Subject: Unmanned aeroplane for survey and cargo, 60 a year

Hello,

We fly mapping, pipeline inspection and light cargo, and our fleet workshop fits out aircraft for partner operators. We need a fixed-wing unmanned aeroplane that works from paved runways, supplied with its motor. We fit our own propellers, up to 850 mm across, on a hub with a 10 mm pilot and six M5 threads on a 34 mm circle. We would take 60 a year.

It has to carry 30 kg for up to 7 hours at 30 to 35 m/s, reach 40 m/s, and stall no faster than 24 m/s at full weight. The span is 6 m, to suit our hangars. Our permit caps take-off mass at 110 kg. Fitted out, but without payload and any fuel, we would like 46 kg. The structure must take 3.8 g at full weight, and a touchdown at a sink rate of 1.8 m/s. We fly in dry weather, from 0 to 45 °C.

Our payload boxes measure up to 700 x 300 x 300 mm and bolt down with M5 in two rows 194 mm apart, in steps of 50 mm. Many hold cameras, so the lenses must stay clean. The payload draws 60 W at 7.4 V for the whole flight and must never drain the flight controls. Losing one power source must not cost us control. Someone standing outside must be able to stop the motor and leave the controls alive.

The aircraft travels by trailer, so no piece may be longer than 2.7 m, and two people should rig it with hand tools.

We know that you are a sheet, timber and metal shop with no composite laminating. Please design for that.

Regards,
Fleet workshop

---

**What the flight asks for**

At 110 kg the aircraft weighs 1,080 N. If lift over drag reaches 10, cruise at 32 m/s takes 108 N x 32 m/s / 0.65 = 5.3 kW at the shaft. Seven hours are 37 kWh. Batteries at 0.25 kWh/kg would weigh about 150 kg, more than the whole aircraft may. A petrol two-stroke at 0.5 kg/kWh burns 18.6 kg, or 25 L. So it is petrol, with a tank of 402 x 272 x 277 outside that holds about 28.5 L to the brim: 27 L and some air. I buy an opposed twin of 220 cm³ and 15 kW. If all drag grew with the square of speed, 40 m/s would need 10.4 kW.

A 6 m wing with a 690 chord in the middle, tapering to 480, has 3.7 m². At a lift coefficient of 1.2 it stalls near 20 m/s.

**Where the propeller goes**

A tractor engine would blow its oil over the cameras, so the propeller goes behind. A tail on a single fuselage would then stand in its way. Two booms 1,570 apart pass it on either side: an 850 propeller leaves 325 to each boom's flank. With the thrust line 585 up it clears the ground by 160, and the aircraft can rotate about 14° before the tips touch. A touchdown at 1.8 m/s bends the main gear by about 75, which leaves 85 and under 8°. The landing attitude must be worked out before release, and the legs made longer if it is steeper.

Between the booms, two fins and a level tailplane would need three moving surfaces. An inverted V with a flat top needs two, and ties the booms together. Its effective area is about 0.74 m² at 2.02 m behind the wing's quarter chord, a tail volume of 0.74 x 2.02 / (3.7 x 0.615) = 0.66, which is enough.

**A wing without laminating**

Two half wings would each be 3 m long and miss the trailer, so the wing is in three. The centre panel is 2,119 long. An outer panel with its joiner is 2,290.

At 3.8 g each half lifts 2,050 N. With elliptical loading the spar bends by about 2,320 N·m at the pod's lugs. A bought carbon tube 55 x 2.5 with a 1 mm liner has 6,770 mm³ of section: 343 MPa, before the wing's own weight relieves it, against the 600 I allow. The same section in 6061 aluminium would yield at 276. At the panel joint the 50 x 2 joiner carries 920 N·m / 3,390 mm³ = 271 MPa. None of the carbon tubes is drilled: fittings are bonded round them, and dowels through 6 mm plywood ribs clock those on the wing.

The skins could be formed plastic, but that is too soft to hold its shape under compression. I use 0.8 mm birch plywood, cut flat by laser and bent hot. This is why the wing has no twist and straight taper: flat sheet must wrap it. Spruce stringers stiffen the upper skin, and one in each outer panel and in each half of the centre panel is a comb whose teeth set the ribs' places.

**Booms and tail**

I take 530 N on the tail. Each boom's 60 x 1 carbon tube sees 265 N x 1.75 m / 2,690 mm³ = 172 MPa at its rear collar. Strength is ample, but I estimate that the tail turns by 3° under that load. This weakens its effect, so stability and flutter, with a margin above 40 m/s, still have to be calculated with bending booms, and may call for thicker tubes. The ASA boom shells only fair the tubes.

**Pod, payload and balance**

The pod is two vacuum-formed ASA halves, 1.5 mm thick with 1.5° of draft from the seam, bonded round plywood frames. At 60 a year a forming tool pays where an injection mould would not, and laser-cut plywood needs no tool. The payload floor is 4 mm plywood on 6 mm rails. A box hides the floor's holes, and no hand could hold a loose nut under them, so each of the 38 has a flanged aluminium nut, tapped M5 and bonded in from below. With all 30 kg in one bay at 3.8 g, a rail carries 559 N over 329 mm and bends to 26 MPa. Diagonal braces hang the frames from the wing box.

The tank sits near the wing, so burning fuel moves the balance little. Batteries go in the nose against the engine. The full 30 kg must then have its middle 160 ahead of the wing's leading edge.

**Engine bay**

Four rubber mounts and 85 mm standoffs carry the engine on a 9 mm plywood firewall behind an aluminium shield. The cowl is PPSU, which bears 180 °C and petrol; ASA would soften. A scoop and a baffle send the air through the fins, and a silicone lip lets the engine move. I estimate a roll resonance at 21 Hz, so idle must stay above 1,800 rpm.

**Landing gear**

A tricycle keeps the propeller off the ground. The main leg is one bow of 10 mm 7075 plate. At 2 g each wheel pushes 1,079 N at 341 mm from the clamp, on a section 132 wide: 167 MPa. Holes there would start cracks, so two clamps with rubber pads hold it. The nose wheel trails on a fork with a polyurethane spring.

**Moving the surfaces**

At 40 m/s the air presses with 980 Pa. With a hinge coefficient of 0.012 per degree, an aileron at 20° needs 4.6 N·m and a ruddervator at 25° needs 2.4. One sealed 40 x 20 servo gives 4.9 at its peak. The aileron's 40 mm horn against a 28 mm arm raises that to 7.0. The continuous rating is 2.3 at the aileron and 1.6 at the ruddervator, so full travel at top speed can be reached but not held for long. Each surface is fixed along its span by its middle hinge; the outer two float by 2 mm. An ASA aileron grows 536 x 0.00009 x 25 = 1.2 mm against plywood between 20 and 45 °C.

**Power and leads**

Two 70 Ah packs feed the controls through separate fuses and diodes. With seven servos averaging 1 A, a flight takes (7 + 1.2 + 0.5) x 7 = 61 Ah, which one pack can give alone. All servos stalled draw 37 A, or 38.7 with the ignition and the logic, only just under a pack's 40; to be tested on one pack. A third pack feeds only the payload. The ignition has its own switch on the pod's left side. The loom runs along the pod's wall and through the wing's ribs, with keyed plugs where the outer panels, booms and tail join. The centre panel's leads plug in at the board and the autopilot, under the top hatch.

**Putting it together**

The frames are bonded first, then the nose gear goes in and the shells close. The tank drops in from above under a screwed deck, so it comes out again with the wing off. Engine and main gear follow. To rig: four M8 hold the centre panel, two M6 each boom, one M6 each side of the tail, and one M6 locks each outer panel. All take hex keys.

**Check against the brief**

- Span 6 m: met. Longest piece 2.7 m: met; the pod with engine is 2.39 m. Rigging with hand tools: met by design, to be tried by two people.
- Propeller hub: met. An 850 mm propeller clears the booms, and the ground if the landing attitude proves low enough, and passes about 16 mm behind the edge of the cowl's opening; to be tested with the engine moving on its mounts. Aircraft practice asks for 13, and a blade that strikes can break; a cowl 10 mm longer would leave only 6.
- Take-off at 110 kg: about 53 + 30 + 20 = 103 kg, or 53 + 30 + 24.4 + 2.2 = 109.6 with the changes below. I estimate that the longer tank and the plywood round it add 0.4, which leaves no margin; to be weighed with a propeller on, and any excess must come off the airframe.
- 46 kg fitted out: missed. I estimate nearly 53 kg; sheet, plywood and an aluminium bow cost that mass. Can you accept it, if the weighing confirms that take-off stays under your permit's cap?
- 30 kg and the 700 x 300 x 300 box: each met, but together missed. The wing's nose and the main frame limit an evenly filled 30 kg box, 300 high, to about 400 long if it is to balance. A 700 box sits 150 further forward, and needs 30 x 150 / 2,020 = 2.2 kg of ballast at the tail, whose closed skins still need a hatch and a fixing for it. It must come out with the box, or the empty aircraft is too tail-heavy to fly. An empty bay needs 3 kg at its front.
- M5 pattern: met, with a captive nut under each hole.
- Stall, cruise and top speed: met on paper, to be flown once stability and flutter are calculated.
- 7 hours: to be tested at 32 m/s, and tight; missed on paper at 35. There the same sum asks for 27.5 L, half a litre more than the 27 on board, and if all drag grows with the square of speed it is 25 x (35 / 32)³ = 32.7 L. The tank must be 80 mm longer, for about 5.8 L more, 32.8 in all; this moves the gear frame aft, and the balance has to be worked out again, with the weights for a 700 box and an empty bay. That spares only 0.1 L on a guessed drag, so 35 m/s must be flown too.
- 3.8 g: the spars carry it on paper; a load test is due. The upper skin ripples from about 3.4 g in the centre and 2.5 g outboard. That is short of 3.8, so the wing's twist with a rippled skin needs a sum first, and the skin more stringers if the twist is too great or it doesn't spring back unharmed.
- 1.8 m/s sink: to be tested. I estimate 425 MPa in the bow at 2.1 m/s, against a yield near 500.
- Payload supply: met with a new pack, 518 Wh for 420. What all three packs give at 0 °C and with age is to be measured, to set when they are replaced. One pack lost, and engine stop from outside: to be tested, as both rest on the board's circuit.
- Clean lenses: missed for a camera that looks down. The exhaust leaves behind the bay, but the belly needs a window, which has to be cut and framed to suit each camera.
- 0 to 45 °C: the hinges allow for it; bonded joints, and the engine's cooling at 45 °C, to be tested.
- 60 a year: suits these processes; not costed.

The model below doesn't have the longer tank, the ballast's place in the tail or the camera windows yet. The first two hold up its release, as do the sums still owed above; the windows can follow.

design.py (build123d, millimetres) builds the pieces and their assembly, and ends with product, the parts list, where each made piece names the folder of its shop programs. Its other words: bodies: what moves as one, the first standing still; joins: how the copies of a body hold; joints: a tree, each at 0 in the pose drawn; flexible: thin and springy; stops: copies that meet at the end of a range; loops: pins that close a linkage; couples: gears, screws, belts and cables; rolls: how it runs on the floor; springs: their two ends; cables: drawn only; order: each copy with the way it comes from, and how far; show: about six seconds of the product at work; along: threaded on before the wire is fixed; carries: the load of its use; yearly: how many are made in a year; spec: the ratings, loads, sizes and flows of such a product; drives: what moves each axis; tools: tool points with their payload. Part 1 of 5:

FILE: design.py
"""Twin-boom pusher UAV of 6 m span, runway version, with its engine but no propeller."""

import math
from collections import namedtuple
from functools import cache
from itertools import pairwise
from itertools import product as every

from build123d import *


# +x is the nose, x = 0 the wing's leading edge, -y the right wing.
# Main spars, joiners and boom spines are stock roll-wrapped carbon tubes, bought cut to length; none has a hole.
BOND = 0.15  # epoxy line between a shell and what it is closed round
PARTING = 0.08  # half the epoxy line between two half shells
DRAFT = 1.5  # of half shells, from their seam
SEAM = 1.2  # gap round hatches and covers
PLAY = 0.2  # of tabs in their slots and tubes in their ribs
PLY_THIN, PLY, PLY_THICK, PLY_PLATE = 1.5, 3, 6, 9
TRIM_R = 3.2  # inside corners of trimmed shells
CLEAR = {3: 3.4, 4: 4.5, 5: 5.5, 6: 6.6, 8: 9}  # ISO 273 medium
PILOT = 2.2  # for 2.9 tapping screws
WASHER_T = 1.6  # ISO 7093 M6 and ISO 7089 M8
# Metal threads without a lock nut are set with medium threadlocker

# Wing, in its own frame: z = 0 is the chord plane
SPAN, WING_Z, INCIDENCE = 6000, 765, 2
CHORD, TIP_CHORD, TIP_SWEEP = 690, 480, 25
JOINT_Y, TIP_Y, JOINT_GAP = 1060, 2880, 0.5
SKIN, BOOM_SKIN, STRIP_T = 0.8, 0.6, 0.5
WING_FOIL = (0.125, 0.03)  # thickness and camber; the skins are bent from birch aircraft plywood, so the wing has no twist
FOIL_SHARES = (0.0006, 0.006, 0.02, 0.045, 0.08, 0.13, 0.19, 0.26, 0.34, 0.43, 0.53, 0.64, 0.76, 1)
WING_SHARES = (0.0015, 0.012, 0.028, *FOIL_SHARES[3:])
NOSE_R, NOSE_FULLNESS = 10.85, {1: 0.025, -1: 0.06}  # the wing's nose is a little fuller above (1) and below (-1), for the tightest bend of the rolls
# Spruce stringers, let into the ribs and bonded to the upper skin, keep it from buckling as the spars bend. It stays smooth to 0.27% of strain in the centre panel
# and 0.1% outboard; 110 kg ask for 0.08% and 0.04% for each g. The stringers stand to 4.6 g, and the spars alone carry the limit load
STRINGER_T, CENTRE_STRINGER_H, OUTER_STRINGER_H = 2, 12, 10
STRINGERS_X, STRINGER_SHARES = range(-72, -553, -30), (0.105, 0.16, 0.225, 0.3, 0.385, 0.43, 0.485, 0.53, 0.585, 0.64)
COMB_X, COMB_SHARE, COMB_TOOTH = -282, 0.43, (10, 4)  # one stringer of each panel is a comb, whose teeth set the ribs' places
# Places round a section count its corners: 0 is the upper trailing edge, 13.5 the nose, 22 the lower trailing edge.
NOSE_STRIP, BOOM_STRIP, KEEL_STRIP = (11.5, 15.5), (20, 1530), (44, 0.8)  # they lap the seams of the half shells from inside
# The tip: distance from the panel, leading edge, chord, share of the wing's thickness, droop in degrees
TIP_ROWS = [(JOINT_GAP, -25, 480, 1, 0), (40, -48, 457, 0.95, 0), (70, -110, 402, 0.84, -0.5), (93, -200, 330, 0.68, -0.9), (110, -315, 235, 0.52, -0.2), (SPAN / 2 - TIP_Y, -440, 122, 0.4, 1.4)]
TIP_WALL, TIP_SPIGOT = 1.1, 12
TIP_SPLIT, TIP_TONGUE, TIP_TONGUE_AT = -385, (70, 16), (-45, 8)  # the tip is sintered in two, bonded and filled
TOP_HATCH = (-535, -125, -155, 155)
TOP_SCREWS_X, TOP_SCREWS_Y = (-135, -330, -525), 144
BATTEN, BATTENS_X = (260, 14), (-135, -525)  # under its free edges
WELL = (-475, -147, -156, 156)  # opening of the lower skin over the avionics

# Wing structure
SPAR, REAR_SPAR = (-205, 14.5), (-450, 16)
CENTRE_SPAR, JOINER, OUTER_SPAR = (55, 2.5), (50, 2), (52, 1)  # carbon tubes: diameter and wall; under 340 MPa at 110 kg and 3.8 g, of 600
SPAR_LINER, LINER_Y = (50, 1), 500
CENTRE_REAR, OUTER_REAR = (20, 2), (16, 1)  # aluminium: the screw that locks an outer panel passes into both
JOINER_IN, REAR_IN = 350, 100  # how far they reach into the centre panel
LOCK_Y = 1020
RIBS_Y, BOOM_RIB_OFF = (360, 565), 25
OUTER_RIBS_Y = (1300, 1530, 1790, 2050, 2320, 2590, 2850)
LUG_T, LUG_Y, LUG_SEAT, LUG_RING, LUG_FILLET = 16, 144, 22, 5, 4.5
LUG_REACH = (45, 27)  # wing bolts ahead of the two spars
RING_PLAY, GROUND_OFF = 0.4, 0.1  # rings have room for a tube's tolerance and for epoxy; a tube that slides into another is ground under size
# A dowel through the strong ribs clocks each lug and post. They cure bolted to the pod and the booms, which sets their places along the span.
DOWEL, DOWEL_OFF = (4, 60), (36, 18)
DOWELS = [(x - off, z) for (x, z), off in zip((SPAR, REAR_SPAR), DOWEL_OFF)]
LOOM, LOOM_SLOT = (-330, 15), ((-333, 24), 9, (-307, 24), 9)  # where the leads pass the ribs
PLUG_D, PLUG_L, LONG_LEAD = 12, 18, 4.5
PITOT_AT = (-265, 1032)  # under the left wing

# Control surfaces
AILERON_Y, AILERON_SHARE, AILERON_TRAVEL = (1545, 2825), 0.78, 20
RUDDER_SPAN, RUDDER_SHARE, RUDDER_TRAVEL = 660, 0.8, 25
END_GAP, SHROUD, HORN_SLOT, HORN_Y, SURFACE_NOSE = 2.5, 7, 20, 3.3, 10
SURFACE_WEB_X = -48  # no flank spans more than about 90 between nose, web and trailing edge
HINGE_IN, HINGE_T, HINGE_PIN, HINGE_REACH, HINGE_TAB = 110, 6, 3, 25, 10
HINGE_PLAY, HINGE_FLOAT = 0.3, 2  # each side of the middle arm, which locates the surface, and of the other two, which let it grow with heat
CLEVIS, CLEVIS_FLANGE, NOSE_NOTCH = (40, 16), (-52, -14, 36, 1.2), 10  # a hinge rib's length and width; its flange's ends, width and thickness; room above the hinge
HINGE_BLOCK, HINGE_KEY_HOLE = (12, 16, 18), 7  # ahead of the spar; an M3 from below holds the arm in it
HINGE_SCREW_X = HINGE_REACH + PLY_THICK + HINGE_BLOCK[0] / 2 + 0.05
ARM, AILERON_HORN, LINK, THROTTLE_LINK = 28, 40, 85, 145  # all other horns and levers are as long as the servo's arm
COVER, COVER_AT, COVER_T, COVER_SCREWS = (84, 72), (10, -16), 3, (72, 60)
# Servos: z = 0 under the ears, the output on the z axis. Case, its middle, length over the ears, their holes; the bracket's back and length
Servo = namedtuple("Servo", "name case mid ears holes back long")
SMALL = Servo("Servo", (40.4, 20, 36.7), -10.1, 54.5, (49.5, 10), 32, 76)  # standard 40 x 20
LARGE = Servo("Large servo", (65, 30, 48), -17.5, 82, (74, 17), 44, 86)  # standard 65 x 30, for the steering and the brakes
SERVO_UP, SERVO_EAR_T, SERVO_ARM_Z, SERVO_PLUG = 10, 2.5, 16.6, (4, 8, 4)  # a plug: how deep it goes in, width and height
BRACKET_T, BRACKET_LIP, BRACKET_DROP = 3, 8, 26
BALL_W, ROD_END_L = 6, 21

# Pod: x, half width, bottom, top, widest line, fullness above and below it
POD_WALL, COVER_WALL, COWL_WALL = 1.5, 1.4, 1.2  # of the pod, its hatch and its cowl
HOOPS_X, DECK_HOOP_X, HOOP_DEPTH = (20, 300, 580), 45, 10  # under the hatch, along its sill, and under the deck
NOSE_X, POD_END, COWL_END, THRUST_Z = 1340, -694, -1030, 585
POD_ROWS = [
    (NOSE_X, 0, 540, 540, 540, 2, 2), (1310, 66, 468, 632, 540, 2.1, 2.2), (1220, 130, 420, 726, 545, 2.3, 2.7),
    (1070, 180, 401, 790, 556, 2.7, 3.4), (880, 207, 396, 823, 570, 3.1, 4), (600, 215, 395, 830, 580, 3.3, 4.5),
    (200, 215, 393, 806, 585, 3.8, 4.5), (-250, 215, 390, 786, 585, 4.2, 4.5), (POD_END, 212, 396, 748, 585, 4.2, 4.5),
]
COWL_ROWS = [
    (COWL_END, 0, 585, 585, 585, 2.4, 2.4), (-1023, 76, 530, 634, 585, 2.6, 2.6), (-995, 150, 486, 664, 585, 3.2, 3),
    (-950, 178, 452, 684, 585, 3.8, 3.5), (-840, 198, 420, 714, 585, 4.2, 4.2), POD_ROWS[-1],
]
SILL_X, SILL_Z, SILL_SLOPE, HATCH_LEAN, HATCH_CORNER = 168, 675, 4, 34, 12  # rear lower corner of the hatch, and its two edges
DECK_END, DECK_RAMP, ROOT_FILLET = -68, (60, 9), 50  # the deck runs out on the wing; where it begins to rise, and how far; the fillet's reach
WING_WAY_OUT = (-76, 0, 16)  # the leading edge draws out from under the deck
LATCH_AT, LATCH, LATCH_PITCH, LATCH_T = (205, 652), (108, 22, 2), 84, 6
HUB_OPENING, VENT_Y, VENT_Z, VENT_R = 100, (92, 126), 596, (19, 26)
COWL_SCREWS_Z = (530, 630)
NUT_BLOCK = (16, 10)
INLETS, INLET_D = [(x, y) for x in range(-790, -700, 35) for y in range(-105, 106, 35)], 30  # cooling air, under the cowl
SCOOP_X, SCOOP_HALF, SCOOP_Z, SCOOP_RIM = (-822, -698), 123, (420, 356), 8  # it rams air into them; its floor's two ends
SWITCHES_AT = {"Stop": (40, 520), "Master": (80, 520)}  # on the left side

# Pod structure
FRONT_FRAME_X, BAY_FRAMES_X, MAIN_FRAME_X, GEAR_FRAME_X = 935, (600, 265), -70, -490
SHIELD_T, GROMMET = 0.8, 12
FIREWALL_X, FIREWALL_FRONT = POD_END + SHIELD_T + PLY_PLATE / 2, POD_END + SHIELD_T + PLY_PLATE
PAYLOAD_KG, LOAD_FACTOR, PAYLOAD_X = 30, 3.8, 160  # where its middle balances the aircraft
FLOOR_Z, FLOOR_T, FLOOR_HALF, TRAY_Z, TRAY_HALF = 440, 4, 135, 470, 150
FLOOR_NUT, FLOOR_BOLTS = (7, 10, 4), [*every(range(-10, 900, 50), (-97, 97))]  # spigot, flange and its height; for M5 bolts, every 50
RAIL_Y, RAIL_H, RAIL_TENON, BAY = 112, (21, 30), 10, FRONT_FRAME_X - BAY_FRAMES_X[0]  # rails under the floor, tenoned through the frames
RAIL_STEP = PLY_THICK + PLAY  # those of the middle bay lie beside the others
BRACE_Y, BRACE_W, BRACE_TAB, BRACE_LOW_Z = 189, 22, 20, 505
GEAR_PLATE_Z, DECK_Z, LUG_Z, FRAME_TOP, WEB_Y = 427, 722, 725, 735, 140  # upper faces, and the seats of the wing's lugs
WEB_TOP, WEB_WINDOWS_Z = DECK_Z - PLY_THICK, ((465, 660), (460, 625))  # a tank web is deepest under the front cleat
TAB, TABS_Y, TABS_Z = 40, (-65, 65), (490, 650)
SILL_WIDTHS = {-380: 22, -260: 24, 40: 38, 250: 27, 500: 24, 700: 24, 880: 24, 1040: 24}  # widest at the latch
SILL_END, SILL_BAR, HOOK_X, HOOK = -365, (938, 960), 1085, 16
HARDPOINT = (14, 24)  # spigot and flange
LOOM_Y, LOOM_Z, LOOM_HOLE, BAY_LOOM_Y, HOSE_Y = -186, 560, 16, 200, 167  # along the bay the loom lies outside the braces
TANK, TANK_R, TANK_WALL, PAD, PAD_OFF = (402, 272, 277), 30, 2, (50, 180, 6), 160  # 27 L and air space
TANK_X, TANK_Z = (MAIN_FRAME_X + GEAR_FRAME_X) / 2, GEAR_PLATE_Z + PAD[2] + TANK[2] / 2
BREATHER_AT, BREATHER_EXIT, CLUNK = (-430, 50), (-390, 425), (16, 14)  # the tank breathes low on the left side
# Petrol is pumped in and out through a dry-break valve in the left wall and a dip tube. The clunk and its hose come out with a screw bung, under the top hatch.
# With the wing off, four screws free the deck, and the tank lifts straight out.
# The wing's lugs are bolted straight to the deck's cleats, over the tank's webs, so that the deck carries only the avionics and holds the tank down.
CLEAT, CLEAT_HEAD, CLEAT_FOOT, CLEAT_BOSS, CLEAT_SCREW_X = (56, 14, 43), 15, 46, 16, 22
CLEAT_PIN, CLEAT_PINS_X, CLEAT_PIN_DROP = (6, 14), (-17, 0, 17), 35
FILLER_AT, FILLER_D, INLET_AT, FITTING_D, BUNG_AT, NECK_D, NECK_THREAD, DRAIN_AT = (-5, 510), 12, (-325, 95), 10, (-385, 50), 34, 38, (-250, -30)
BATTERY, BATTERY_X, BATTERY_Y, STRAP, BATTERY_PLUG = (160, 88, 76), 1020, 96, (25, 1.5), (7.5, 14.5, 7)  # XT60
OUTLET, OUTLET_AT = (40, 18, 14), (0, 469)  # the payload's socket, on the front frame
BOARD, BOARD_AT, BOARD_LIFT, BOARD_HOLES = (160, 108, 1.6), (-325, -40), 8, (150, 98)
SERVOS = ["throttle", "brake", "left aileron", "left ruddervator", "right ruddervator", "right aileron", "steering"]
SOCKETS = {  # on the board
    "right battery": (68, -8), "left battery": (68, 20), "stop switch": (20, 45), "master switch": (50, 45), "autopilot": (-30, 46), "ignition": (-70, 20),
    **{name: (18 * k - 58, -45) for k, name in enumerate(SERVOS)},
}
PILOT_BOX, PILOT_AT, PILOT_PAD = (84, 44, 18), (-295, 50), 6

# Engine
STANDOFF, TOMMY_HOLE, ENGINE_BOLTS, ENGINE_PLATE = (14, 85), 4, 80, 8
BUFFER, BUFFER_PLATE, BUFFER_STUD = (30, 15), 2, 20  # a rubber mount with two M6 studs lies between each standoff and the firewall
STANDOFF_THREAD = BUFFER_STUD + 2
ENGINE_X = POD_END - BUFFER[1] - STANDOFF[1]
CYLINDER_X, THROTTLE_Y, THROTTLE_Z, THROTTLE_TRAVEL = POD_END - SMALL.back - THROTTLE_LINK, 28, 505, 37.5
EXHAUST_Y, EXHAUST_Z, EXHAUST_D, EXHAUST_HOLE, TAIL_PIPE = 100, 440, 20, 50, (-55, 20)  # tail pipes on the stubs end 50 under the cowl
BAFFLE_OFF, BAFFLE_T = 27, 0.5  # behind the cylinders' axis
SEAL_T, SEAL_LIP, SEAL_LAP = 1, 11, 6  # the baffle's silicone lip gives way as the engine moves on its mounts
SILENCER_HOLE, SILENCER_HOLE_Z, SILENCER_NECK = (72, 64), THRUST_Z - 82, 40  # the silencers are too hot for the lip, and move in bare holes
GUARD_Z, GUARD_L, GUARD_SLOT = 453, 90, 38  # between the cowl and the silencers and carburettor
IGNITION_Z, IGNITION_PITCH = 680, 84

# Booms and tail, in the wing's frame
BOOM_Y, BOOM_NOSE, BOOM_END, FIN_END, BOOM_HALF = 785, -84, -2010, -2635, 35
BOOM_TOP, BOOM_BOTTOM, BOOM_CHIN = (-28, -7), (-176, -141), -215  # at the nose and at the end
BOOM_TUBE, TAIL_SOCKET, BOOM_Z, BOOM_TUBE_X, SOCKET_L = (60, 1), (40, 1), -84, -195, 180
BOOM_SPIGOT, SPIGOT_IN = (38, 1), 120  # bonded in two rings in the tube's end
BOOM_PIN_Z, BOOM_PIN_HOLE, TONGUE_R, FORK_HALF_WIDTH = -37.5, 6.2, 7, 17  # an M6 in double shear through each fork
BOOM_BAY, BOOM_STRINGER_W = 510, 5  # in each bay a stringer ties either flank of the shell to the tube
FORMERS_X, BOOM_LEAD_Z, SOCKET_SCREW_X, SOCKET_POST = [BOOM_END + PLY / 2 + k * BOOM_BAY for k in (2, 1, 0)], -42, -2090, 34
POST_HOLE, KEY_HOLE = 25, 12  # in the shells, for the boom's posts and for a key
TAIL_X, TAIL_CHORD, TAIL_FOIL = -2055, 560, (0.09, 0)
FIN_TOP, KNEE_Z, TAIL_SLOPE, FLAT_Y, BEND_R = 56, 100, 37.5, 175, 70
FIN_KEEL_X, FIN_HEEL_Z, FIN_HEEL_FULL, FIN_HEEL_ROUND = -2330, -30, 0.85, 2  # the fin's bottom leaves the boom's line, and turns up into the trailing edge
TAIL_BAYS, TAIL_SPAR_HOLE, TAIL_REAR_HOLE = 9, 25, 13  # ribs stand 74 apart along a ruddervator; the spars are lightened between them
FIN_WEBS_X, FIN_RIB_Z = (-2150, -2360, -2540), 60  # under the lowest rib
TAIL_SPAR_X, TAIL_JOINER, TAIL_PIN, TAIL_JOINT_RIB, TAIL_LOCK_Y = -2260, (-2285, 12), (-2440, 8), 100, 90

# Main gear
AXLE_X, TRACK, MAIN_TYRE, NOSE_TYRE = -405, 994, (224, 62), (170, 50)
MAIN_RIM, NOSE_RIM, RIM_FLANGE, RIM_WALL = (148, 46), (116, 38), 6, 2  # over the flanges
BOW_T, BOW_TOP, BOW_OUT, BOW_REAR, BOW_WIDTHS, BOW_FOOT = 10, 387, 459, -440, (132, 68), 80
BOW_RADII, BOW_ANGLE, BOW_STRAIGHT = (260, 100), 56, 76
# At 110 kg the bow bends to 165 MPa at 2 g and to 425 MPa at a sink rate of 2.1 m/s.
# It has no holes where it is loaded. It flexes between rubber pads in two clamps, whose bolts pass through the gear plate into flanged nuts.
CLAMP_Y, CLAMP_BAR, GEAR_PAD, PAD_FITTED, GEAR_POST, BOW_EAR = 156, (20, 6), (20, 20, 4), 3.6, (22, 12), (12, 7)
CLAMP_X, CLAMP_PITCH = BOW_REAR + BOW_WIDTHS[0] / 2, BOW_WIDTHS[0] + GEAR_POST[1] + 1
BOW_BOLTS = [(CLAMP_X + end * CLAMP_PITCH / 2, y) for end in (-1, 1) for y in (-CLAMP_Y, CLAMP_Y)]
CLAMP_TOP, CLAMP_BOTTOM = BOW_TOP + PAD_FITTED + CLAMP_BAR[1], BOW_TOP - BOW_T - PAD_FITTED - CLAMP_BAR[1]
HUB_BOSS, HUB_WEB, SPINDLE_THREAD = 18, 2.5, 16  # radius, half thickness, depth
SPOKE_ROOT = (42, 3)  # radius and height of a step behind the brake disc, which stiffens the spokes against side load
BEARING, SPACER, HUB_LIP, DISC_BOSS = (12, 28, 8), 14, 25, 26  # 6001-2RS
BEARING_SEAT = BEARING[1] - 0.02  # N7
DISC, DISC_PCD, CALIPER_BOLTS, CALIPER_X = (90, 2), 42, [(-22, 20), (-22, -20)], -48
WIRE_CLAMP, CASING_STOP = (8, 10), 31  # on the servo's arm, and above the caliper's lever
BRAKE_ARM, BRAKE_SERVO_TRAVEL, BRAKE_TRAVEL = 14, 50, 25  # 115 N in each cable at the servo's rated torque
BRAKE_EXIT = (GEAR_FRAME_X - PLY_THICK / 2 - LARGE.back + BRAKE_ARM, 14)
STOP_TONGUE, STOP_EDGE, STOP_THREAD = 48, 10, 16  # the brake cables' casings bear on a tongue of the gear plate, behind the gear frame

# Nose gear, in its own frame: z is the steering axis, z = 0 the middle of the knuckle
STRUT_X, RAKE, STRUT_D, STEM_D, STRUT_COLLAR, STRUT_HOLE, STEERING = 1193, 8, 20, 16, 24, 25, 30
PIVOT, NOSE_AXLE, FORK_T, FORK_TRAVEL = (30, -38), (-58, -143), 4, 8
KNUCKLE_X, KNUCKLE_HALF, KNUCKLE_T, BRIDGE = (-12, 24), 10, 22, (8, 20)
KNUCKLE_NECK, KNUCKLE_BOLT, BRIDGE_HOLE = 13, 5.1, 6.4
FORK_HALF = 1.5 * SPACER + BEARING[2]
PIVOT_SPACER = FORK_HALF - KNUCKLE_T / 2 - 1.1
FORK_TIE, TIE_D, TIE_THREAD = (4, -69), 8, 10  # between the arms, just clear of the tyre
# The knob on the fork is a polyurethane spring, ISO 10069-1. It begins to give at 110 N on the wheel, and the fork stops at 900 N.
SPRING_D, SPRING_BORE, SPRING_FITTED, CAP_T, CAP_STEM = 20, 8.5, 19.4, 4, 13.5
SEATS_Z, SEAT_T, SEAT_BOLTS, TILLER_T, TILLER_HALF, TILLER_ARM, TILLER_BOLT = (209, 313), 16, 32, 10, 15, 40, 5.1
SEAT_BACK = LARGE.back + ARM - TILLER_ARM  # from the steering axis to the nose frame
TILLER_Z = SEATS_Z[1] + SEAT_T / 2 + 1.1 + TILLER_T / 2


def sin(a):
    return math.sin(math.radians(a))


def cos(a):
    return math.cos(math.radians(a))


def tan(a):
    return math.tan(math.radians(a))


def angle_of(x, y):
    return math.degrees(math.atan2(y, x))


def point(frame, x=0, y=0, z=0):
    return (frame * Pos(x, y, z)).position


def way(frame, x=0, y=0, z=0):
    return point(frame, x, y, z) - point(frame)


def flip(v):
    return Vector(v.X, -v.Y, v.Z)


def left(frame, flat=False):
    """The place on the left side of a piece that is even about its own y = 0, or of a flat one."""
    return Plane(flip(point(frame)), flip(way(frame, x=1)), flip(way(frame, z=-1 if flat else 1))).location


def both(*frames, flat=False):
    """Places on the right side, then the same on the left."""
    return [*frames, *(left(frame, flat) for frame in frames)]


def side_plane(y):
    """Sketches on it have the x and z of the aircraft, and are extruded toward -y."""
    return Plane.XZ.offset(-y)


def middle(thickness):
    return Plane.XY.offset(-thickness / 2)


def block(x0, x1, y0, y1, z0, z1):
    (x0, x1), (y0, y1), (z0, z1) = sorted((x0, x1)), sorted((y0, y1)), sorted((z0, z1))
    return Solid.make_box(x1 - x0, y1 - y0, z1 - z0, Plane((x0, y0, z0)))


def rod(d, start, end):
    along = Vector(end) - Vector(start)
    return Solid.make_cylinder(d / 2, along.length, Plane(Vector(start), z_dir=along))


def grid(size, centre=(0, 0)):
    return [(centre[0] + a * size[0] / 2, centre[1] + b * size[1] / 2) for a in (-1, 1) for b in (-1, 1)]


# Features of the sketch or the part that is being built
def holes(d, *points):
    with Locations(*points):
        Circle(d / 2, mode=Mode.SUBTRACT)


def patch(x0, x1, y0, y1, radius=0, mode=Mode.ADD):
    with Locations(((x0 + x1) / 2, (y0 + y1) / 2)):
        if radius:
            RectangleRounded(abs(x1 - x0), abs(y1 - y0), radius, mode=mode)
        else:
            Rectangle(abs(x1 - x0), abs(y1 - y0), mode=mode)


def window(x0, x1, y0, y1, radius=0):
    patch(x0, x1, y0, y1, radius, Mode.SUBTRACT)


def slots(width, height, *points):
    with Locations(*points):
        Rectangle(width + PLAY, height + PLAY, mode=Mode.SUBTRACT)


def lever(a, ra, b, rb, mode=Mode.ADD):
    """Two circles and the tangents between them."""
    a, b = Vector(a), Vector(b)
    along = (b - a).normalized()
    lean = math.degrees(math.acos((ra - rb) / (b - a).length))
    p, q = along.rotate(Axis.Z, lean), along.rotate(Axis.Z, -lean)
    rim = [Edge.make_three_point_arc(a + p * ra, a - along * ra, a + q * ra), Edge.make_line(a + q * ra, b + q * rb)]
    rim += [Edge.make_three_point_arc(b + q * rb, b + along * rb, b + p * rb), Edge.make_line(b + p * rb, a + p * ra)]
    add(Face(Wire(rim)), mode=mode)


def drill(d, start, end):
    add(rod(d, start, end), mode=Mode.SUBTRACT)


def turned(*profile):
    """Revolves (radius, z) points about z."""
    with BuildSketch(Plane.XZ) as half:
        Polygon(*profile, align=None)
    revolve(half.sketch, Axis.Z)


# ---------------------------------------------------------------- streamlined bodies
def station(rows, u):
    """The row at u, the root of the distance from the tip, on a fair curve through the rows."""
    us = [math.sqrt(abs(r[0] - rows[0][0])) for r in rows]
    k = min(sum(u >= v for v in us) - 1, len(us) - 2)
    h = us[k + 1] - us[k]
    t, row = (u - us[k]) / h, [rows[0][0] + math.copysign(u * u, rows[1][0] - rows[0][0])]
    for c in range(1, 7):
        rates = [(b[c] - a[c]) / (v - w) for a, b, w, v in zip(rows, rows[1:], us, us[1:])]
        m = [rates[0], *(2 * p * q / (p + q) if p * q > 0 else 0 for p, q in zip(rates, rates[1:])), rates[-1]]
        row.append((1 + 2 * t) * (1 - t) ** 2 * rows[k][c] + t * (1 - t) ** 2 * h * m[k] + t * t * (3 - 2 * t) * rows[k + 1][c] + t * t * (t - 1) * h * m[k + 1])
    return row


def skin_point(rows, u, t, right, up):
    """The point at u along a body and at t round one quarter of its section, from the widest line."""
    x, half, z0, z1, mid, above, below = station(rows, u)
    n, high = (above, z1 - mid) if up > 0 else (below, z0 - mid)
    handle = (0.5 ** (1 / n) - 0.5) / 0.375
    wide, tall = (1 - (1 - s) ** 3 - 3 * s * (1 - s) ** 2 * (1 - handle) for s in (1 - t, t))
    return Vector(x, right * half * wide, mid + (high - up * half * wide * tan(DRAFT)) * tall)


def poles(a, b, c, d):
    """Of the cubic through four points."""
    return [a, (a * -5 + b * 18 - c * 9 + d * 2) / 6, (a * 2 - b * 9 + c * 18 - d * 5) / 6, d]


@cache
def lofted(rows, inset):
    way = math.copysign(1, rows[1][0] - rows[0][0])
    us = [0.7, *(math.sqrt(abs(r[0] - rows[0][0])) for r in rows[1:-1]), math.sqrt(abs(rows[-1][0] - rows[0][0]) + 20 + 4 * inset)]

    def point(u, t, right, up):
        p, along, before, after = (skin_point(rows, u + du, t + dt, right, up) for du, dt in ((0, 0), (1e-3, 0), (0, -1e-6), (0, 1e-6)))
        q = p + (along - p).cross(after - before if t < 1 else Vector(0, -right, 0)).normalized() * inset * way * right * up
        return Vector(p.X + way * inset if u < us[0] + 1e-6 else p.X if u > us[-1] - 1e-6 else q.X, q.Y, q.Z)

    patches = []
    for (a, b), right, up in every(pairwise(us), (1, -1), (1, -1)):
        net = [poles(*(point(a + (b - a) * i / 3, j / 3, right, up) for j in range(4))) for i in range(4)]
        patches.append(Face.make_bezier_surface([poles(*column) for column in zip(*net)]))
    rims = Shell(patches).edges().group_by(Axis.X, tol_digits=3)
    solid = Solid(Shell([*patches, Face(Wire(rims[0])), Face(Wire(rims[-1]))]))
    return solid


def hull(rows, inset=0.0):
    """The body through the rows, from its round tip to a little past its last row; with an inset, the room inside."""
    return lofted(tuple(rows), inset)


# ---------------------------------------------------------------- aerofoils
def foil_point(s, foil, side):
    """A point of a four-digit section of chord 1, on its upper (1) or lower (-1) face."""
    thick, camber = foil
    mean = camber * (s * (0.8 - s) / 0.16 if s < 0.4 else (0.2 + 0.8 * s - s * s) / 0.36)
    half = 5 * thick * (0.2969 * math.sqrt(s) - 0.126 * s - 0.3516 * s**2 + 0.2843 * s**3 - 0.1036 * s**4)
    if foil == WING_FOIL:
        half += NOSE_FULLNESS[side] * math.sqrt(s) * (1 - s) ** 30
    return Vector(-s, mean + side * half)


@cache
def foil_corners(nose, chord, foil, inset=0.0):
    """Where the section's tangents cross, from the upper trailing edge round the nose to the lower one."""
    shares = WING_SHARES if foil == WING_FOIL else FOIL_SHARES
    upper = [foil_point(s, foil, 1) for s in shares[::-1]]
    lower = [foil_point(s, foil, -1) for s in shares if not (foil[1] and 0.3 < s < 1)]
    unit = [*upper[:-1], Vector(0, upper[-1].Y), Vector(0, lower[0].Y), *lower[1:]]
    inner, lines = [Vector(nose - SKIN, 0) + p * (chord - 2 * SKIN) for p in unit], []
    for p, q in zip(inner, inner[1:]):
        out = Vector(p.Y - q.Y, q.X - p.X).normalized()
        lines.append((out.X, out.Y, out.dot(p) + SKIN - inset))
    blunt = (1, 0, nose - chord + 0.75 * SKIN)
    lines = [blunt, *lines, blunt] if inset < SKIN else [lines[-1], *lines, lines[0]]
    return [Vector(c * e - b * f, a * f - c * d) / (a * e - b * d) for (a, b, c), (d, e, f) in zip(lines, lines[1:])]


def foil_z(x, section, side, inset=0.0):
    """Height of the upper (1) or lower (-1) face at x, or of the middle between them (0)."""
    heights = [v.Y for v in (foil_face(*section, inset) & Edge.make_line((x, -99), (x, 99))).vertices()]
    return (max(heights) * (1 + side) + min(heights) * (1 - side)) / 2


def foil_radii(foil, inset):
    """The arcs that blend those tangents."""
    chord, least = (TIP_CHORD - 10, NOSE_R) if foil == WING_FOIL else (TAIL_CHORD, 0)
    p = foil_corners(0, chord, foil)
    radii = [0.48 * (min((b - a).length, (c - b).length) - SKIN) / tan((b - a).get_angle(c - b) / 2) for a, b, c in zip(p, p[1:], p[2:])]
    return [max(radius, least) - inset for radius in radii]


def foil_face(nose, chord, foil, inset=0.0):
    p = foil_corners(nose, chord, foil, inset)
    edges, last = [], p[0]
    for a, b, c, radius in zip(p, p[1:], p[2:], foil_radii(foil, inset)):
        start, end = (b + (v - b).normalized() * radius * tan((b - a).get_angle(c - b) / 2) for v in (a, c))
        edges += [Edge.make_line(last, start), Edge.make_tangent_arc(start, b - a, end)]
        last = end
    return Face(Wire([*edges, Edge.make_line(last, p[-1]), *([Edge.make_line(p[-1], p[0])] if inset < SKIN else [])]))


def wing_at(y):
    """Leading edge, chord and section of the outer panel at the distance y from the middle."""
    share = (y - JOINT_Y) / (TIP_Y - JOINT_Y)
    return -TIP_SWEEP * share, CHORD + (TIP_CHORD - CHORD) * share, WING_FOIL


def wrapped(root, tip, radii, keep):
    """A body that flat sheet wraps: planes between the corners of two sections, blended by cylinders."""
    faces, last = [], (root[0], tip[0])
    for a, b, c, far, radius in zip(root, root[1:], root[2:], tip[1:], radii):
        along = (far - b).normalized()
        back, on = ((v - along * v.dot(along)).normalized() for v in (a - b, c - b))
        start, end = (b + v * (radius / tan(back.get_angle(on) / 2)) for v in (back, on))
        faces.append(Face(Wire.make_polygon([*last, start + far - b, start])))
        if radius:
            faces.append(Face.extrude(Edge.make_tangent_arc(start, -back, end), far - b))
        last = (end, end + far - b)
    blunt = (root[0] - root[-1]).length > 0.01
    faces += [Face(Wire.make_polygon([*ends, tip[-1], root[-1]])) for ends in (last, (root[0], tip[0]))[: 1 + blunt]]
    return min(keep.split(Shell(faces), Keep.ALL), key=lambda solid: solid.volume)


@cache
def outer_body(inset):
    """The right outer panel, a little longer than it is trimmed."""
    root, tip = ([Vector(p.X, -y, p.Y) for p in foil_corners(*wing_at(y), inset)] for y in (JOINT_Y - 60, TIP_Y + 60))
    past = 15 + 5 * inset
    return wrapped(root, tip, foil_radii(WING_FOIL, inset), block(-2 * CHORD, CHORD, -TIP_Y - past, -JOINT_Y + past, -CHORD, CHORD))


def band(section, start, end, outer, inner):
    """The corners of a band inside a section, between two places round it and two depths under its face."""
    face, sides = foil_corners(*section, SKIN), []
    for depth in (outer, inner):
        ends = []
        for place in (start, end):
            a, b = face[int(place)], face[int(place) + 1]
            ends.append(a + (b - a) * (place % 1) + Vector(b.Y - a.Y, a.X - b.X).normalized() * (depth - SKIN))
        sides.append([ends[0], *foil_corners(*section, depth)[int(start) + 1 : int(end) + 1], ends[1]])
    return sides[0] + sides[1][::-1]


def lining(section_at, places, ys):
    """A strip that is bonded inside a skin, between two places round the section and two distances toward -y."""
    depths = SKIN + BOND, SKIN + BOND + STRIP_T
    root, tip = ([Vector(p.X, -y, p.Y) for p in band(section_at(y), *places, *depths)] for y in (ys[0] - 9, ys[1] + 9))
    outer, inner = (foil_radii(section_at(0)[2], depth)[int(places[0]) : int(places[1])] for depth in depths)
    return wrapped(root, tip, [*outer, 0, 0, *inner[::-1]], block(FIN_END, CHORD, -ys[0], -ys[1], -CHORD, CHORD))


# ---------------------------------------------------------------- frames of reference
UPRIGHT = Rot(90, 0, 0)  # stands a flat piece up along x
WING = Location((0, 0, WING_Z), (0, -INCIDENCE, 0))
BOOM = WING * Pos(0, -BOOM_Y, 0)
SILL = Location((SILL_X, 0, SILL_Z), (0, SILL_SLOPE, 0))
STRUT = Location((STRUT_X, 0, NOSE_TYRE[0] / 2 - NOSE_AXLE[0] * sin(RAKE) - NOSE_AXLE[1] * cos(RAKE)), (0, -RAKE, 0))
NOSE_WHEEL, FORK_PIVOT = (STRUT * Pos(x, 0, z) * UPRIGHT for x, z in (NOSE_AXLE, PIVOT))
NOSE_FRAME = STRUT * Plane.YZ.offset(-SEAT_BACK - PLY_THICK / 2).location
WHEEL = Pos(AXLE_X, -TRACK / 2, MAIN_TYRE[0] / 2) * UPRIGHT  # z points outboard
LEG_Z = BOW_OUT - TRACK / 2  # the leg's outer face, from the wheel
ROOT = wing_at(JOINT_Y)
TAIL = (TAIL_X, TAIL_CHORD, TAIL_FOIL)
TAIL_Z = KNEE_Z + (BOOM_Y - FLAT_Y) * tan(TAIL_SLOPE)
FLAT = WING * Pos(0, 0, TAIL_Z)
RUDDER_X = TAIL_X - RUDDER_SHARE * TAIL_CHORD
TAIL_REAR_X = RUDDER_X + HINGE_REACH + PLY_THICK / 2
# A control surface's frame lies in the middle of its hinge: x forward, y inboard, the servo on the -z side.
RUDDER = Location((RUDDER_X, -(BOOM_Y + FLAT_Y) / 2, (KNEE_Z + TAIL_Z) / 2), (TAIL_SLOPE, 0, 0))


def hinge_point(y):
    nose, chord, _ = wing_at(y)
    return Vector(nose - AILERON_SHARE * chord, -y, foil_z(nose - AILERON_SHARE * chord, wing_at(y), 0))


def trailing_point(y):
    return Vector(wing_at(y)[0] - wing_at(y)[1], -y, 0)


def aileron_frame():
    inner, outer = map(hinge_point, AILERON_Y)
    up = (inner - trailing_point(AILERON_Y[0])).cross(inner - outer)
    return Plane((inner + outer) / 2, (inner - outer).cross(up), up).location


AILERON = aileron_frame()
AILERON_SPAN = AILERON_Y[1] - AILERON_Y[0]


def aileron_at(y):
    """Nose radius and chord behind the hinge, at y along the hinge."""
    a, b = (point(AILERON.inverse(), *trailing_point(v)) for v in AILERON_Y)
    chord, mean = (-(a.X + (b.X - a.X) * (v - a.Y) / (b.Y - a.Y)) for v in (y, 0))
    hinge = point(AILERON)
    radius = foil_z(hinge.X, wing_at(-hinge.Y), 1) - hinge.Z - 0.2
    return SKIN + PARTING + (radius - SKIN - PARTING) * chord / mean, chord


def rudder_at(_):
    return foil_z(RUDDER_X, TAIL, 1), (1 - RUDDER_SHARE) * TAIL_CHORD


def cover_frame(skin_z):
    """The outer face of a servo's frame, below the output; skin_z(x) is the inside of the skin."""
    aft, fore = (LINK + COVER_AT[0] + end * (COVER[0] / 2 + 10) for end in (-1, 1))
    face = Location((aft, 0, skin_z(aft) + 0.05), (0, -angle_of(fore - aft, skin_z(fore) - skin_z(aft)), 0))
    hinge = point(face.inverse())
    return face * Pos(hinge.X + math.sqrt(LINK**2 - (hinge.Z - point(ON_COVER).Z) ** 2), 0, 0)


def under_aileron(x):
    z = 0
    for _ in range(4):
        p = point(AILERON, x, COVER_AT[1] - COVER[1] / 2 - 10, z)
        z += foil_z(p.X, wing_at(-p.Y), -1, SKIN) - p.Z
    return z


ON_COVER = Plane((0, HORN_Y + PLY / 2 - SERVO_ARM_Z, SMALL.case[1] / 2 + 0.2), (-1, 0, 0), (0, 1, 0)).location
AILERON_COVER = cover_frame(under_aileron)
RUDDER_COVER = cover_frame(lambda x: foil_z(RUDDER_X + x, TAIL, -1, SKIN))


def horn_tip(cover, length=ARM):
    """x and z of the horn's eye, one link from the servo's arm, which stands square to the line from hinge to servo."""
    axis, eye = point(cover * ON_COVER), math.hypot(LINK, ARM)
    a = angle_of(axis.X, axis.Z) - angle_of(LINK, ARM) - math.degrees(math.acos((length**2 + eye**2 - LINK**2) / (2 * length * eye)))
    return length * cos(a), length * sin(a)


def on_skin(rows, x, z, along=(1, 0, 0)):
    """The frame on a body's right flank, with z pointing out."""
    u = math.sqrt(abs(x - rows[0][0]))
    up = 1 if z > station(rows, u)[4] else -1
    t = min((k / 400 for k in range(200)), key=lambda t: abs(skin_point(rows, u, t, -1, up).Z - z))
    p, a, b = (skin_point(rows, u + du, t + dt, -1, up) for du, dt in ((0, 0), (1e-3, 0), (0, 1e-5)))
    out = (a - p).cross(b - p).normalized()
    out *= -math.copysign(1, out.Y)
    return Plane(p, Vector(along) - out * out.dot(Vector(along)), out).location


def on_wing(x, y, side=1):
    """The frame on the centre panel's upper (1) or lower (-1) face."""
    return Location((x, y, foil_z(x, ROOT, side)), (0, -angle_of(16, foil_z(x + 8, ROOT, side) - foil_z(x - 8, ROOT, side)), 0))


LATCH_FRAME = on_skin(POD_ROWS, *LATCH_AT, way(SILL, x=1))
TONGUE = LATCH_FRAME * Pos(0, 0, -POD_WALL - 2 * BOND - 1.5 * LATCH_T)
SWITCHES = {name: left(on_skin(POD_ROWS, *at)) for name, at in SWITCHES_AT.items()}
FILLER = left(on_skin(POD_ROWS, *FILLER_AT))
BREATHER = left(on_skin(POD_ROWS, *BREATHER_EXIT))
COWL_SCREWS = both(*(on_skin(COWL_ROWS, POD_END - NUT_BLOCK[0] / 2 - 0.92, z) for z in COWL_SCREWS_Z))
TOP_SCREWS = both(*(on_wing(x, -TOP_SCREWS_Y) for x in TOP_SCREWS_X))
STEERING_SERVO = STRUT * Pos(TILLER_ARM - ARM, LINK, TILLER_Z + TILLER_T / 2 - SERVO_ARM_Z) * Rot(0, 0, 90)
THROTTLE_SERVO = Plane((POD_END - SMALL.back, THROTTLE_Y - SERVO_ARM_Z, THROTTLE_Z), (0, 0, 1), (0, 1, 0)).location
BRAKE_SERVO = Plane((BRAKE_EXIT[0] - BRAKE_ARM, -WIRE_CLAMP[1] / 2 - SERVO_ARM_Z, 570), (0, 0, 1), (0, 1, 0)).location
CABLE_STOP = Pos(BRAKE_EXIT[0], -BRAKE_EXIT[1], GEAR_PLATE_Z - PLY_PLATE)
CABLE_EXIT = Pos(BRAKE_EXIT[0], -BRAKE_EXIT[1], station(POD_ROWS, math.sqrt(NOSE_X - BRAKE_EXIT[0]))[2] + 0.35) * Rot(-DRAFT, 1, 0)
SPAR_AT = [point(WING, x, 0, z) for x, z in (SPAR, REAR_SPAR)]
CLEATS_X = [p.X + reach for p, reach in zip(SPAR_AT, LUG_REACH)]
WING_BOLTS = [(x, y) for y in (-LUG_Y, LUG_Y) for x in CLEATS_X]


def across(x):
    """Places a frame or former: its x and y are the aircraft's y and z."""
    return Plane.YZ.offset(x).location


def outline(room, frame, thickness):
    """The largest flat piece that fits a room at that place."""
    sheet = Face.make_rect(5000, 5000)
    cuts = [(frame * Pos(0, 0, z)).inverse() * (frame * Pos(0, 0, z) * sheet & room).face() for z in (-thickness / 2, thickness / 2)]
    return min(cuts, key=lambda face: face.area)


def shell(outer, inner, keep):
    """Adds the wall between two bodies, as far as it lies in keep."""
    add((outer & keep) - inner, clean=False)


def mirrored(piece, plane=Plane.XZ):
    with BuildPart() as other:
        mirror(piece, plane)
    return other.part


# ---------------------------------------------------------------- wing
def wing_body(inset=0.0, half=JOINT_Y + 20):
    return Solid.extrude(side_plane(half + inset) * foil_face(*ROOT, inset), (0, -2 * (half + inset), 0))


def opening(box, grow=0.0):
    with BuildSketch() as sketch:
        patch(box[0] - grow, box[1] + grow, box[2] - grow, box[3] + grow, 10 + grow)
    return sketch.sketch.face()


def trim(face):
    """Cuts an outline through the shell that is being built."""
    extrude(face, 500, both=True, mode=Mode.SUBTRACT, clean=False)


def centre_skin(side):
    shell(wing_body(), wing_body(SKIN), block(-CHORD - 9, 9, JOINT_GAP - JOINT_Y, JOINT_Y - JOINT_GAP, side * PARTING, side * 99))


def make_centre_upper_skin():
    with BuildPart() as skin:
        centre_skin(1)
        trim(opening(TOP_HATCH))
        for y in (-LOCK_Y, LOCK_Y):
            drill(KEY_HOLE, (REAR_SPAR[0], y, 0), (REAR_SPAR[0], y, 99))
    return skin.part


def make_centre_lower_skin():
    with BuildPart() as skin:
        centre_skin(-1)
        trim(opening(WELL))
        for y, (x, d) in every((-BOOM_Y, BOOM_Y), BOOM_POSTS):
            drill(d, (x, y, 0), (x, y, -99))
        drill(PLUG_D + 2, (*PITOT_AT, 0), (*PITOT_AT, -99))
    return skin.part


BOOM_POSTS = [(SPAR[0], POST_HOLE), (REAR_SPAR[0], POST_HOLE), (LOOM[0], PLUG_D + 6)]


def make_top_hatch():
    with BuildPart() as hatch:
        shell(wing_body(), wing_body(SKIN), Solid.extrude(opening(TOP_HATCH, -SEAM), (0, 0, 99)))
        for at in TOP_SCREWS:
            drill(CLEAR[4], point(at, z=5), point(at, z=-5))
    return hatch.part


def make_hatch_batten():
    with BuildPart() as batten:
        Box(*BATTEN, PLY)
    return batten.part


def make_socket_plate():
    with BuildPart() as plate:
        with BuildSketch(middle(PLY_THICK)):
            RectangleRounded(32, 32, 6)
            holes(PLUG_D + PLAY, (0, 0))
        extrude(amount=PLY_THICK)
    return plate.part


def make_nut_block():
    with BuildPart() as nut:
        Box(NUT_BLOCK[0], NUT_BLOCK[0], NUT_BLOCK[1])
        Hole(2)  # M4
    return nut.part


def cut_outs(surface, cover, span):
    """The notch for a control surface, the same with room for the horn, and the window for the servo, seen along z."""
    reach = span / 2 + END_GAP
    notch = [point(surface, x, y) for x, y in ((SHROUD, reach), (-220, reach), (-220, -reach), (SHROUD, -reach))]
    horn = [point(surface, x, HORN_Y + y) for x, y in ((SHROUD, -4), (HORN_SLOT, -4), (HORN_SLOT, 4), (SHROUD, 4))]
    a, b, d, c = (point(surface * cover, x, y) for x, y in grid([v + 2 * SEAM for v in COVER], COVER_AT))
    faces = [Face(Wire.make_polygon([(p.X, p.Y) for p in corners])) for corners in (notch, notch + horn, (d, c, b, a))]
    return [face.fillet_2d(radius, face.vertices()) for face, radius in zip(faces, (TRIM_R, TRIM_R, 5))]


@cache
def outer_skin(side):
    *notches, servo_window = cut_outs(AILERON, AILERON_COVER, AILERON_SPAN)
    with BuildPart() as skin:
        shell(outer_body(0), outer_body(SKIN), block(-CHORD - 9, 9, -TIP_Y, -JOINT_Y - JOINT_GAP, side * PARTING, side * 99))
        trim(notches[side < 0])
        if side < 0:
            trim(servo_window)
            for y in hinges(AILERON_SPAN):
                drill(HINGE_KEY_HOLE, point(AILERON, HINGE_SCREW_X, y), point(AILERON, HINGE_SCREW_X, y, -50))
    return skin.part


def make_right_upper_skin():
    return outer_skin(1)


def make_right_lower_skin():
    return outer_skin(-1)


def make_left_upper_skin():
    return mirrored(outer_skin(1))


def make_left_lower_skin():
    return mirrored(outer_skin(-1))


# A stringer's frame lies under the skin at its inboard end: x outboard, y toward the skin.
CENTRE_RUN = (TOP_HATCH[3] - PLY_THICK / 2, JOINT_Y - JOINT_GAP - PLY_THICK - BOND)
OUTER_RUN = (JOINT_Y + JOINT_GAP + PLY_THICK + BOND, OUTER_RIBS_Y[4] - PLY / 2 - BOND)


@cache
def centre_stringer_frame(x):
    return on_wing(x, -CENTRE_RUN[0]) * Plane((0, 0, -SKIN - BOND), (0, -1, 0), (-1, 0, 0)).location


@cache
def outer_stringer_frame(share):
    def under_skin(y, aft=0):
        x = wing_at(y)[0] - share * wing_at(y)[1] - aft
        return Vector(x, -y, foil_z(x, wing_at(y), 1, SKIN + BOND))

    start, end = map(under_skin, OUTER_RUN)
    along, aft = (end - start).normalized(), under_skin(OUTER_RUN[0], 1) - start
    return Plane(start, along, aft - along * aft.dot(along)).location


def run_to(frame, y):
    """Along a stringer, to the distance y from the middle."""
    return (-y - point(frame).Y) / way(frame, x=1).Y


def stringer(frame, height, end, ribs=()):
    """With a tooth on each side of these ribs, given by place and thickness."""
    with BuildPart() as part:
        with BuildSketch(middle(STRINGER_T)):
            patch(0, run_to(frame, end), -height, 0)
            for (y, thickness), side in every(ribs, (-1, 1)):
                flank = run_to(frame, y) + side * (thickness / 2 + BOND)
                patch(flank, flank + side * COMB_TOOTH[0], -height - COMB_TOOTH[1], -height)
        extrude(amount=STRINGER_T)
    return part.part


def make_centre_stringer():
    return stringer(centre_stringer_frame(COMB_X), CENTRE_STRINGER_H, CENTRE_RUN[1])


def make_centre_comb():
    ribs = [*((y, PLY) for y in RIBS_Y), *((BOOM_Y + side * BOOM_RIB_OFF, PLY_THICK) for side in (-1, 1))]
    return stringer(centre_stringer_frame(COMB_X), CENTRE_STRINGER_H, CENTRE_RUN[1], ribs)


def make_outer_stringer():
    return stringer(outer_stringer_frame(STRINGER_SHARES[0]), OUTER_STRINGER_H, OUTER_RUN[1])


def make_outer_comb():
    return stringer(outer_stringer_frame(COMB_SHARE), OUTER_STRINGER_H, OUTER_RIBS_Y[-1] - PLY / 2 - BOND, [(y, PLY) for y in OUTER_RIBS_Y[:-1]])


def stringers_through(y):
    """The frames of those that pass through a rib at y, and their height."""
    if y < JOINT_Y:
        return [centre_stringer_frame(x) for x in STRINGERS_X if y < CENTRE_RUN[1]], CENTRE_STRINGER_H
    shares = STRINGER_SHARES if y < OUTER_RUN[1] else [COMB_SHARE]
    return [outer_stringer_frame(share) for share in shares if y in OUTER_RIBS_Y[:-1]], OUTER_STRINGER_H

def nose_strip(section_at, *ys):
    with BuildPart() as strip:  # both skins are bonded to it
        add(lining(section_at, NOSE_STRIP, ys))
    return strip.part


def make_centre_nose_strip():
    return nose_strip(lambda y: ROOT, JOINT_GAP - JOINT_Y, JOINT_Y - JOINT_GAP)


def make_right_nose_strip():
    return nose_strip(wing_at, JOINT_Y + JOINT_GAP, TIP_Y)


def make_left_nose_strip():
    return mirrored(make_right_nose_strip())


def make_tail_nose_strip():
    return nose_strip(lambda y: TAIL, -RUDDER_SPAN / 2 - 15, RUDDER_SPAN / 2 + 15)


def strip_seat(section):
    """Sets a rib's nose back for the strip."""
    depth = SKIN + STRIP_T + 2 * BOND
    with BuildSketch(mode=Mode.PRIVATE) as seat:
        patch(min(p.X for p in band(section, *NOSE_STRIP, 0, depth)) - 1, section[0] + 9, -50, 50)
        add(foil_face(*section, depth), mode=Mode.SUBTRACT)
    add(seat.sketch, mode=Mode.SUBTRACT)


def tip_section(out, nose, chord, thick, droop, wall=0.0):
    """The last rib's section, scaled and turned down about the wing's leading edge."""
    swept = wall * out / 28  # a swept leading edge needs more wall along the chord
    nose, size = nose - swept, (chord - swept) / TIP_CHORD
    corners = foil_corners(0, TIP_CHORD, WING_FOIL, wall / (size * thick))
    points = [corners[0], corners[0] * 0.85 + corners[1] * 0.15, *((a + b) / 2 for a, b in pairwise(corners[:-1]))]
    points += [corners[-2] + (corners[-1] - corners[-2]) * s for s in (0.07, 0.25, 0.55, 0.95, 1)]
    blunt = [SKIN * (1 - size * thick) * (p.X / TIP_CHORD) ** 2 * (1 if k < len(points) / 2 else -1) for k, p in enumerate(points)]
    points = [Vector(nose + p.X * size, -out, p.Y * size * thick + z).rotate(Axis.Y, -droop) for p, z in zip(points, blunt)]
    steps = [0]
    for a, b in pairwise(points):
        steps.append(steps[-1] + (b - a).length ** 0.5)
    return points, steps


def tip_rim(points, steps):
    """A section's upper side, lower side and trailing edge."""
    curve, nose = Edge.make_spline(points, parameters=steps), max(points, key=lambda p: p.X)
    return Wire([curve.trim(points[0], nose), curve.trim(nose, points[-1]), Edge.make_line(points[-1], points[0])])


@cache
def tip_body(wall=0.0):
    """The right tip; with a wall, the room inside it."""
    steps = tip_section(*TIP_ROWS[0], wall)[1]
    cut = slice(1, -1) if wall else slice(None)
    rims = [tip_section(*row, wall * (0.6 if row == TIP_ROWS[-1] else 1))[0][cut] for row in TIP_ROWS]
    body = Solid.make_loft([tip_rim(points, steps[cut]) for points in rims])
    return body & block(-CHORD, 0, -JOINT_GAP - wall, 3 * wall - TIP_ROWS[-2][0], -99, 99) if wall else body


def tip_tongue(grow):
    with BuildSketch(Plane.YZ.offset(TIP_SPLIT)) as sketch:
        with Locations(TIP_TONGUE_AT):
            SlotOverall(*(size + 2 * grow for size in TIP_TONGUE))
    return sketch.sketch


@cache
def make_right_tip():
    outer, inner, last = tip_body(), tip_body(TIP_WALL), wing_at(TIP_Y)
    keep, slot = block(TIP_SPLIT, 0, -200, 0, -99, 99), tip_tongue(BOND)
    with BuildPart() as tip:
        shell(outer, inner & Pos(PLY, 0) * keep, keep)
        extrude(slot, PLY + 1, mode=Mode.SUBTRACT, clean=False)
        with BuildSketch(side_plane(TIP_SPIGOT)):  # the spigot that is bonded into the panel
            add(foil_face(*last, SKIN + BOND))
            patch(-360, -70, -50, 50, mode=Mode.INTERSECT)
        extrude(amount=TIP_SPIGOT + 1, clean=False)
        with BuildSketch(side_plane(TIP_SPIGOT)):
            add(foil_face(*last, SKIN + BOND + TIP_WALL))
            patch(-358, -72, -50, 50, mode=Mode.INTERSECT)
        extrude(amount=TIP_SPIGOT + 3, mode=Mode.SUBTRACT, clean=False)
    return tip.part


@cache
def make_right_tip_tail():
    outer, inner = tip_body(), tip_body(TIP_WALL)
    keep, tongue, bore = block(-CHORD, TIP_SPLIT, -200, 0, -99, 99), tip_tongue(0), tip_tongue(-TIP_WALL)
    with BuildPart() as tip:
        shell(outer, inner & Pos(-TIP_WALL, 0) * keep, keep)
        extrude(tongue, PLY, clean=False)
        extrude(bore, PLY, both=True, mode=Mode.SUBTRACT, clean=False)
    return tip.part


def make_left_tip():
    return mirrored(make_right_tip())


def make_left_tip_tail():
    return mirrored(make_right_tip_tail())


def lighten(section, fore, aft, rim=11, drop=0):
    """A hole that follows the section between two places; with a drop, its upper rim is so much wider."""
    ends = [(x, foil_z(x, section, 1, SKIN) - foil_z(x, section, 0) - rim - drop / 2) for x in (fore, aft)]
    lever(*(v for x, r in ends for v in ((x, foil_z(x, section, 0) - drop / 2), r)), mode=Mode.SUBTRACT)


def wing_rib(y, thickness, plug=False):
    """A rib with its holes."""
    centre = y < JOINT_Y
    nose, chord, _ = section = wing_at(max(y + thickness / 2, JOINT_Y))
    end, short = nose - 0.94 * chord, AILERON_Y[0] < y < AILERON_Y[1]
    stringers, height = stringers_through(y)
    drop = (height - 3) * bool(stringers)
    with BuildPart() as rib:
        with BuildSketch(middle(thickness)):
            add(foil_face(*section, SKIN + BOND))
            strip_seat(section)
            window(end - 99, end, -99, 99)
            for frame in stringers:
                at, up = point(frame, run_to(frame, y)), way(frame, y=1)
                slots(2 * height, STRINGER_T + PLAY, Location((at.X, at.Z), angle_of(up.X, up.Z)))
            if short:
                face, out = point(AILERON, HINGE_REACH + PLY_THICK + 0.03), way(AILERON, x=1)
                edge = [(face.X - (out.Y * (-y - thickness / 2 - face.Y) + out.Z * (z - face.Z)) / out.X, z) for z in (-99, 99)]
                Polygon(*edge, (-CHORD, 99), (-CHORD, -99), align=None, mode=Mode.SUBTRACT)
            if y > AILERON_Y[1]:
                tenon = point(AILERON, HINGE_REACH + PLY_THICK / 2, -y - point(AILERON).Y)
                slots(PLY_THICK + 1.4, HINGE_TAB + BOND, (tenon.X, tenon.Z))
            holes(40 if y == OUTER_RIBS_Y[-1] else (CENTRE_SPAR if centre else OUTER_SPAR)[0] + PLAY, SPAR)
            lighten(section, nose - 55, SPAR[0] + 72, drop=drop)
            if y < AILERON_Y[0]:
                holes((CENTRE_REAR if centre else OUTER_REAR)[0] + PLAY, REAR_SPAR)
                lighten(section, REAR_SPAR[0] - 42, nose - (0.8 if drop else 0.84) * chord, 9, drop)
            if plug:
                holes(PLUG_D + PLAY, LOOM)
                holes(40, *((LOOM[0] + x, 19) for x in (-48, 48)))
            elif thickness == PLY_THICK:  # this web carries the boom's moment from spar to spar
                lever(*LOOM_SLOT, mode=Mode.SUBTRACT)
                holes(DOWEL[0] + 0.1, *DOWELS)
            else:
                lighten(section, SPAR[0] - 72, min(nose - 0.58 * chord, -350) if y < OUTER_RIBS_Y[4] else nose - 0.56 * chord, drop=drop)
        extrude(amount=thickness)
    return rib.part


def make_centre_rib():
    return wing_rib(0, PLY)


def make_strong_rib():
    return wing_rib(0, PLY_THICK)


def make_rib_doubler():
    """The middle of a strong rib, which doubles its bond to both spars."""
    rib = make_strong_rib()
    with BuildPart() as doubler:
        add(rib)
        add(block(REAR_SPAR[0] - 25, SPAR[0] + 38, -99, 99, -9, 9), mode=Mode.INTERSECT)
    return doubler.part


def make_end_rib():
    return wing_rib(JOINT_Y - PLY_THICK / 2, PLY_THICK, plug=True)


def make_root_rib():
    return wing_rib(JOINT_Y + PLY_THICK / 2, PLY_THICK, plug=True)


def make_outer_rib_a():
    return wing_rib(OUTER_RIBS_Y[0], PLY)


def make_outer_rib_b():
    return wing_rib(OUTER_RIBS_Y[1], PLY)


def make_outer_rib_c():
    return wing_rib(OUTER_RIBS_Y[2], PLY)


def make_outer_rib_d():
    return wing_rib(OUTER_RIBS_Y[3], PLY)


def make_outer_rib_e():
    return wing_rib(OUTER_RIBS_Y[4], PLY)


def make_outer_rib_f():
    return wing_rib(OUTER_RIBS_Y[5], PLY)


def make_outer_rib_g():
    return wing_rib(OUTER_RIBS_Y[6], PLY)


def hinge_slots(*places):
    """For the hinge arms' tabs."""
    slots(HINGE_T, HINGE_TAB, *places)


def make_aileron_spar():
    """Carries the hinges, between the ribs at the aileron's ends."""
    ends = []
    for rib, side in ((OUTER_RIBS_Y[1] + PLY / 2, 1), (OUTER_RIBS_Y[-1] - PLY / 2, -1)):
        reach = [(-rib - point(AILERON, x, 0, z).Y) / way(AILERON, y=1).Y for x in (HINGE_REACH, HINGE_REACH + PLY_THICK) for z in (-20, 20)]
        ends.append(side * (min(side * v for v in reach) - 0.03))
    shape = outline(outer_body(SKIN + 0.05), AILERON * across(HINGE_REACH + PLY_THICK / 2), PLY_THICK)
    with BuildPart() as spar:
        with BuildSketch(middle(PLY_THICK)):
            add(shape)
            patch(*ends, -99, 99, mode=Mode.INTERSECT)
            patch(ends[1] - 2 * PLY, ends[1] + PLY, -HINGE_TAB / 2, HINGE_TAB / 2)
            hinge_slots(*((y, 0) for y in hinges(AILERON_SPAN)))
            taken = [*hinges(AILERON_SPAN), *(-rib - point(AILERON).Y for rib in OUTER_RIBS_Y)]
            holes(20, *((y, 0) for y in range(-630, 631, 30) if min(abs(y - other) for other in taken) > 22))
        extrude(amount=PLY_THICK)
    return spar.part


def tube(size, start, end, near=()):
    """A tube along z, with holes for M6 in its wall at +x."""
    d, wall = size
    with BuildPart() as part:
        with BuildSketch(Plane.XY.offset(start)):
            Circle(d / 2)
            Circle(d / 2 - wall, mode=Mode.SUBTRACT)
        extrude(amount=end - start)
        for z in near:
            drill(CLEAR[6], (d, 0, z), (0, 0, z))
    return part.part


def ground_profile(size, start, end):
    return [((size[0] - GROUND_OFF) / 2 - lead, z) for lead, z in ((0.4, start), (0, start + 2), (0, end - 2), (0.4, end))]
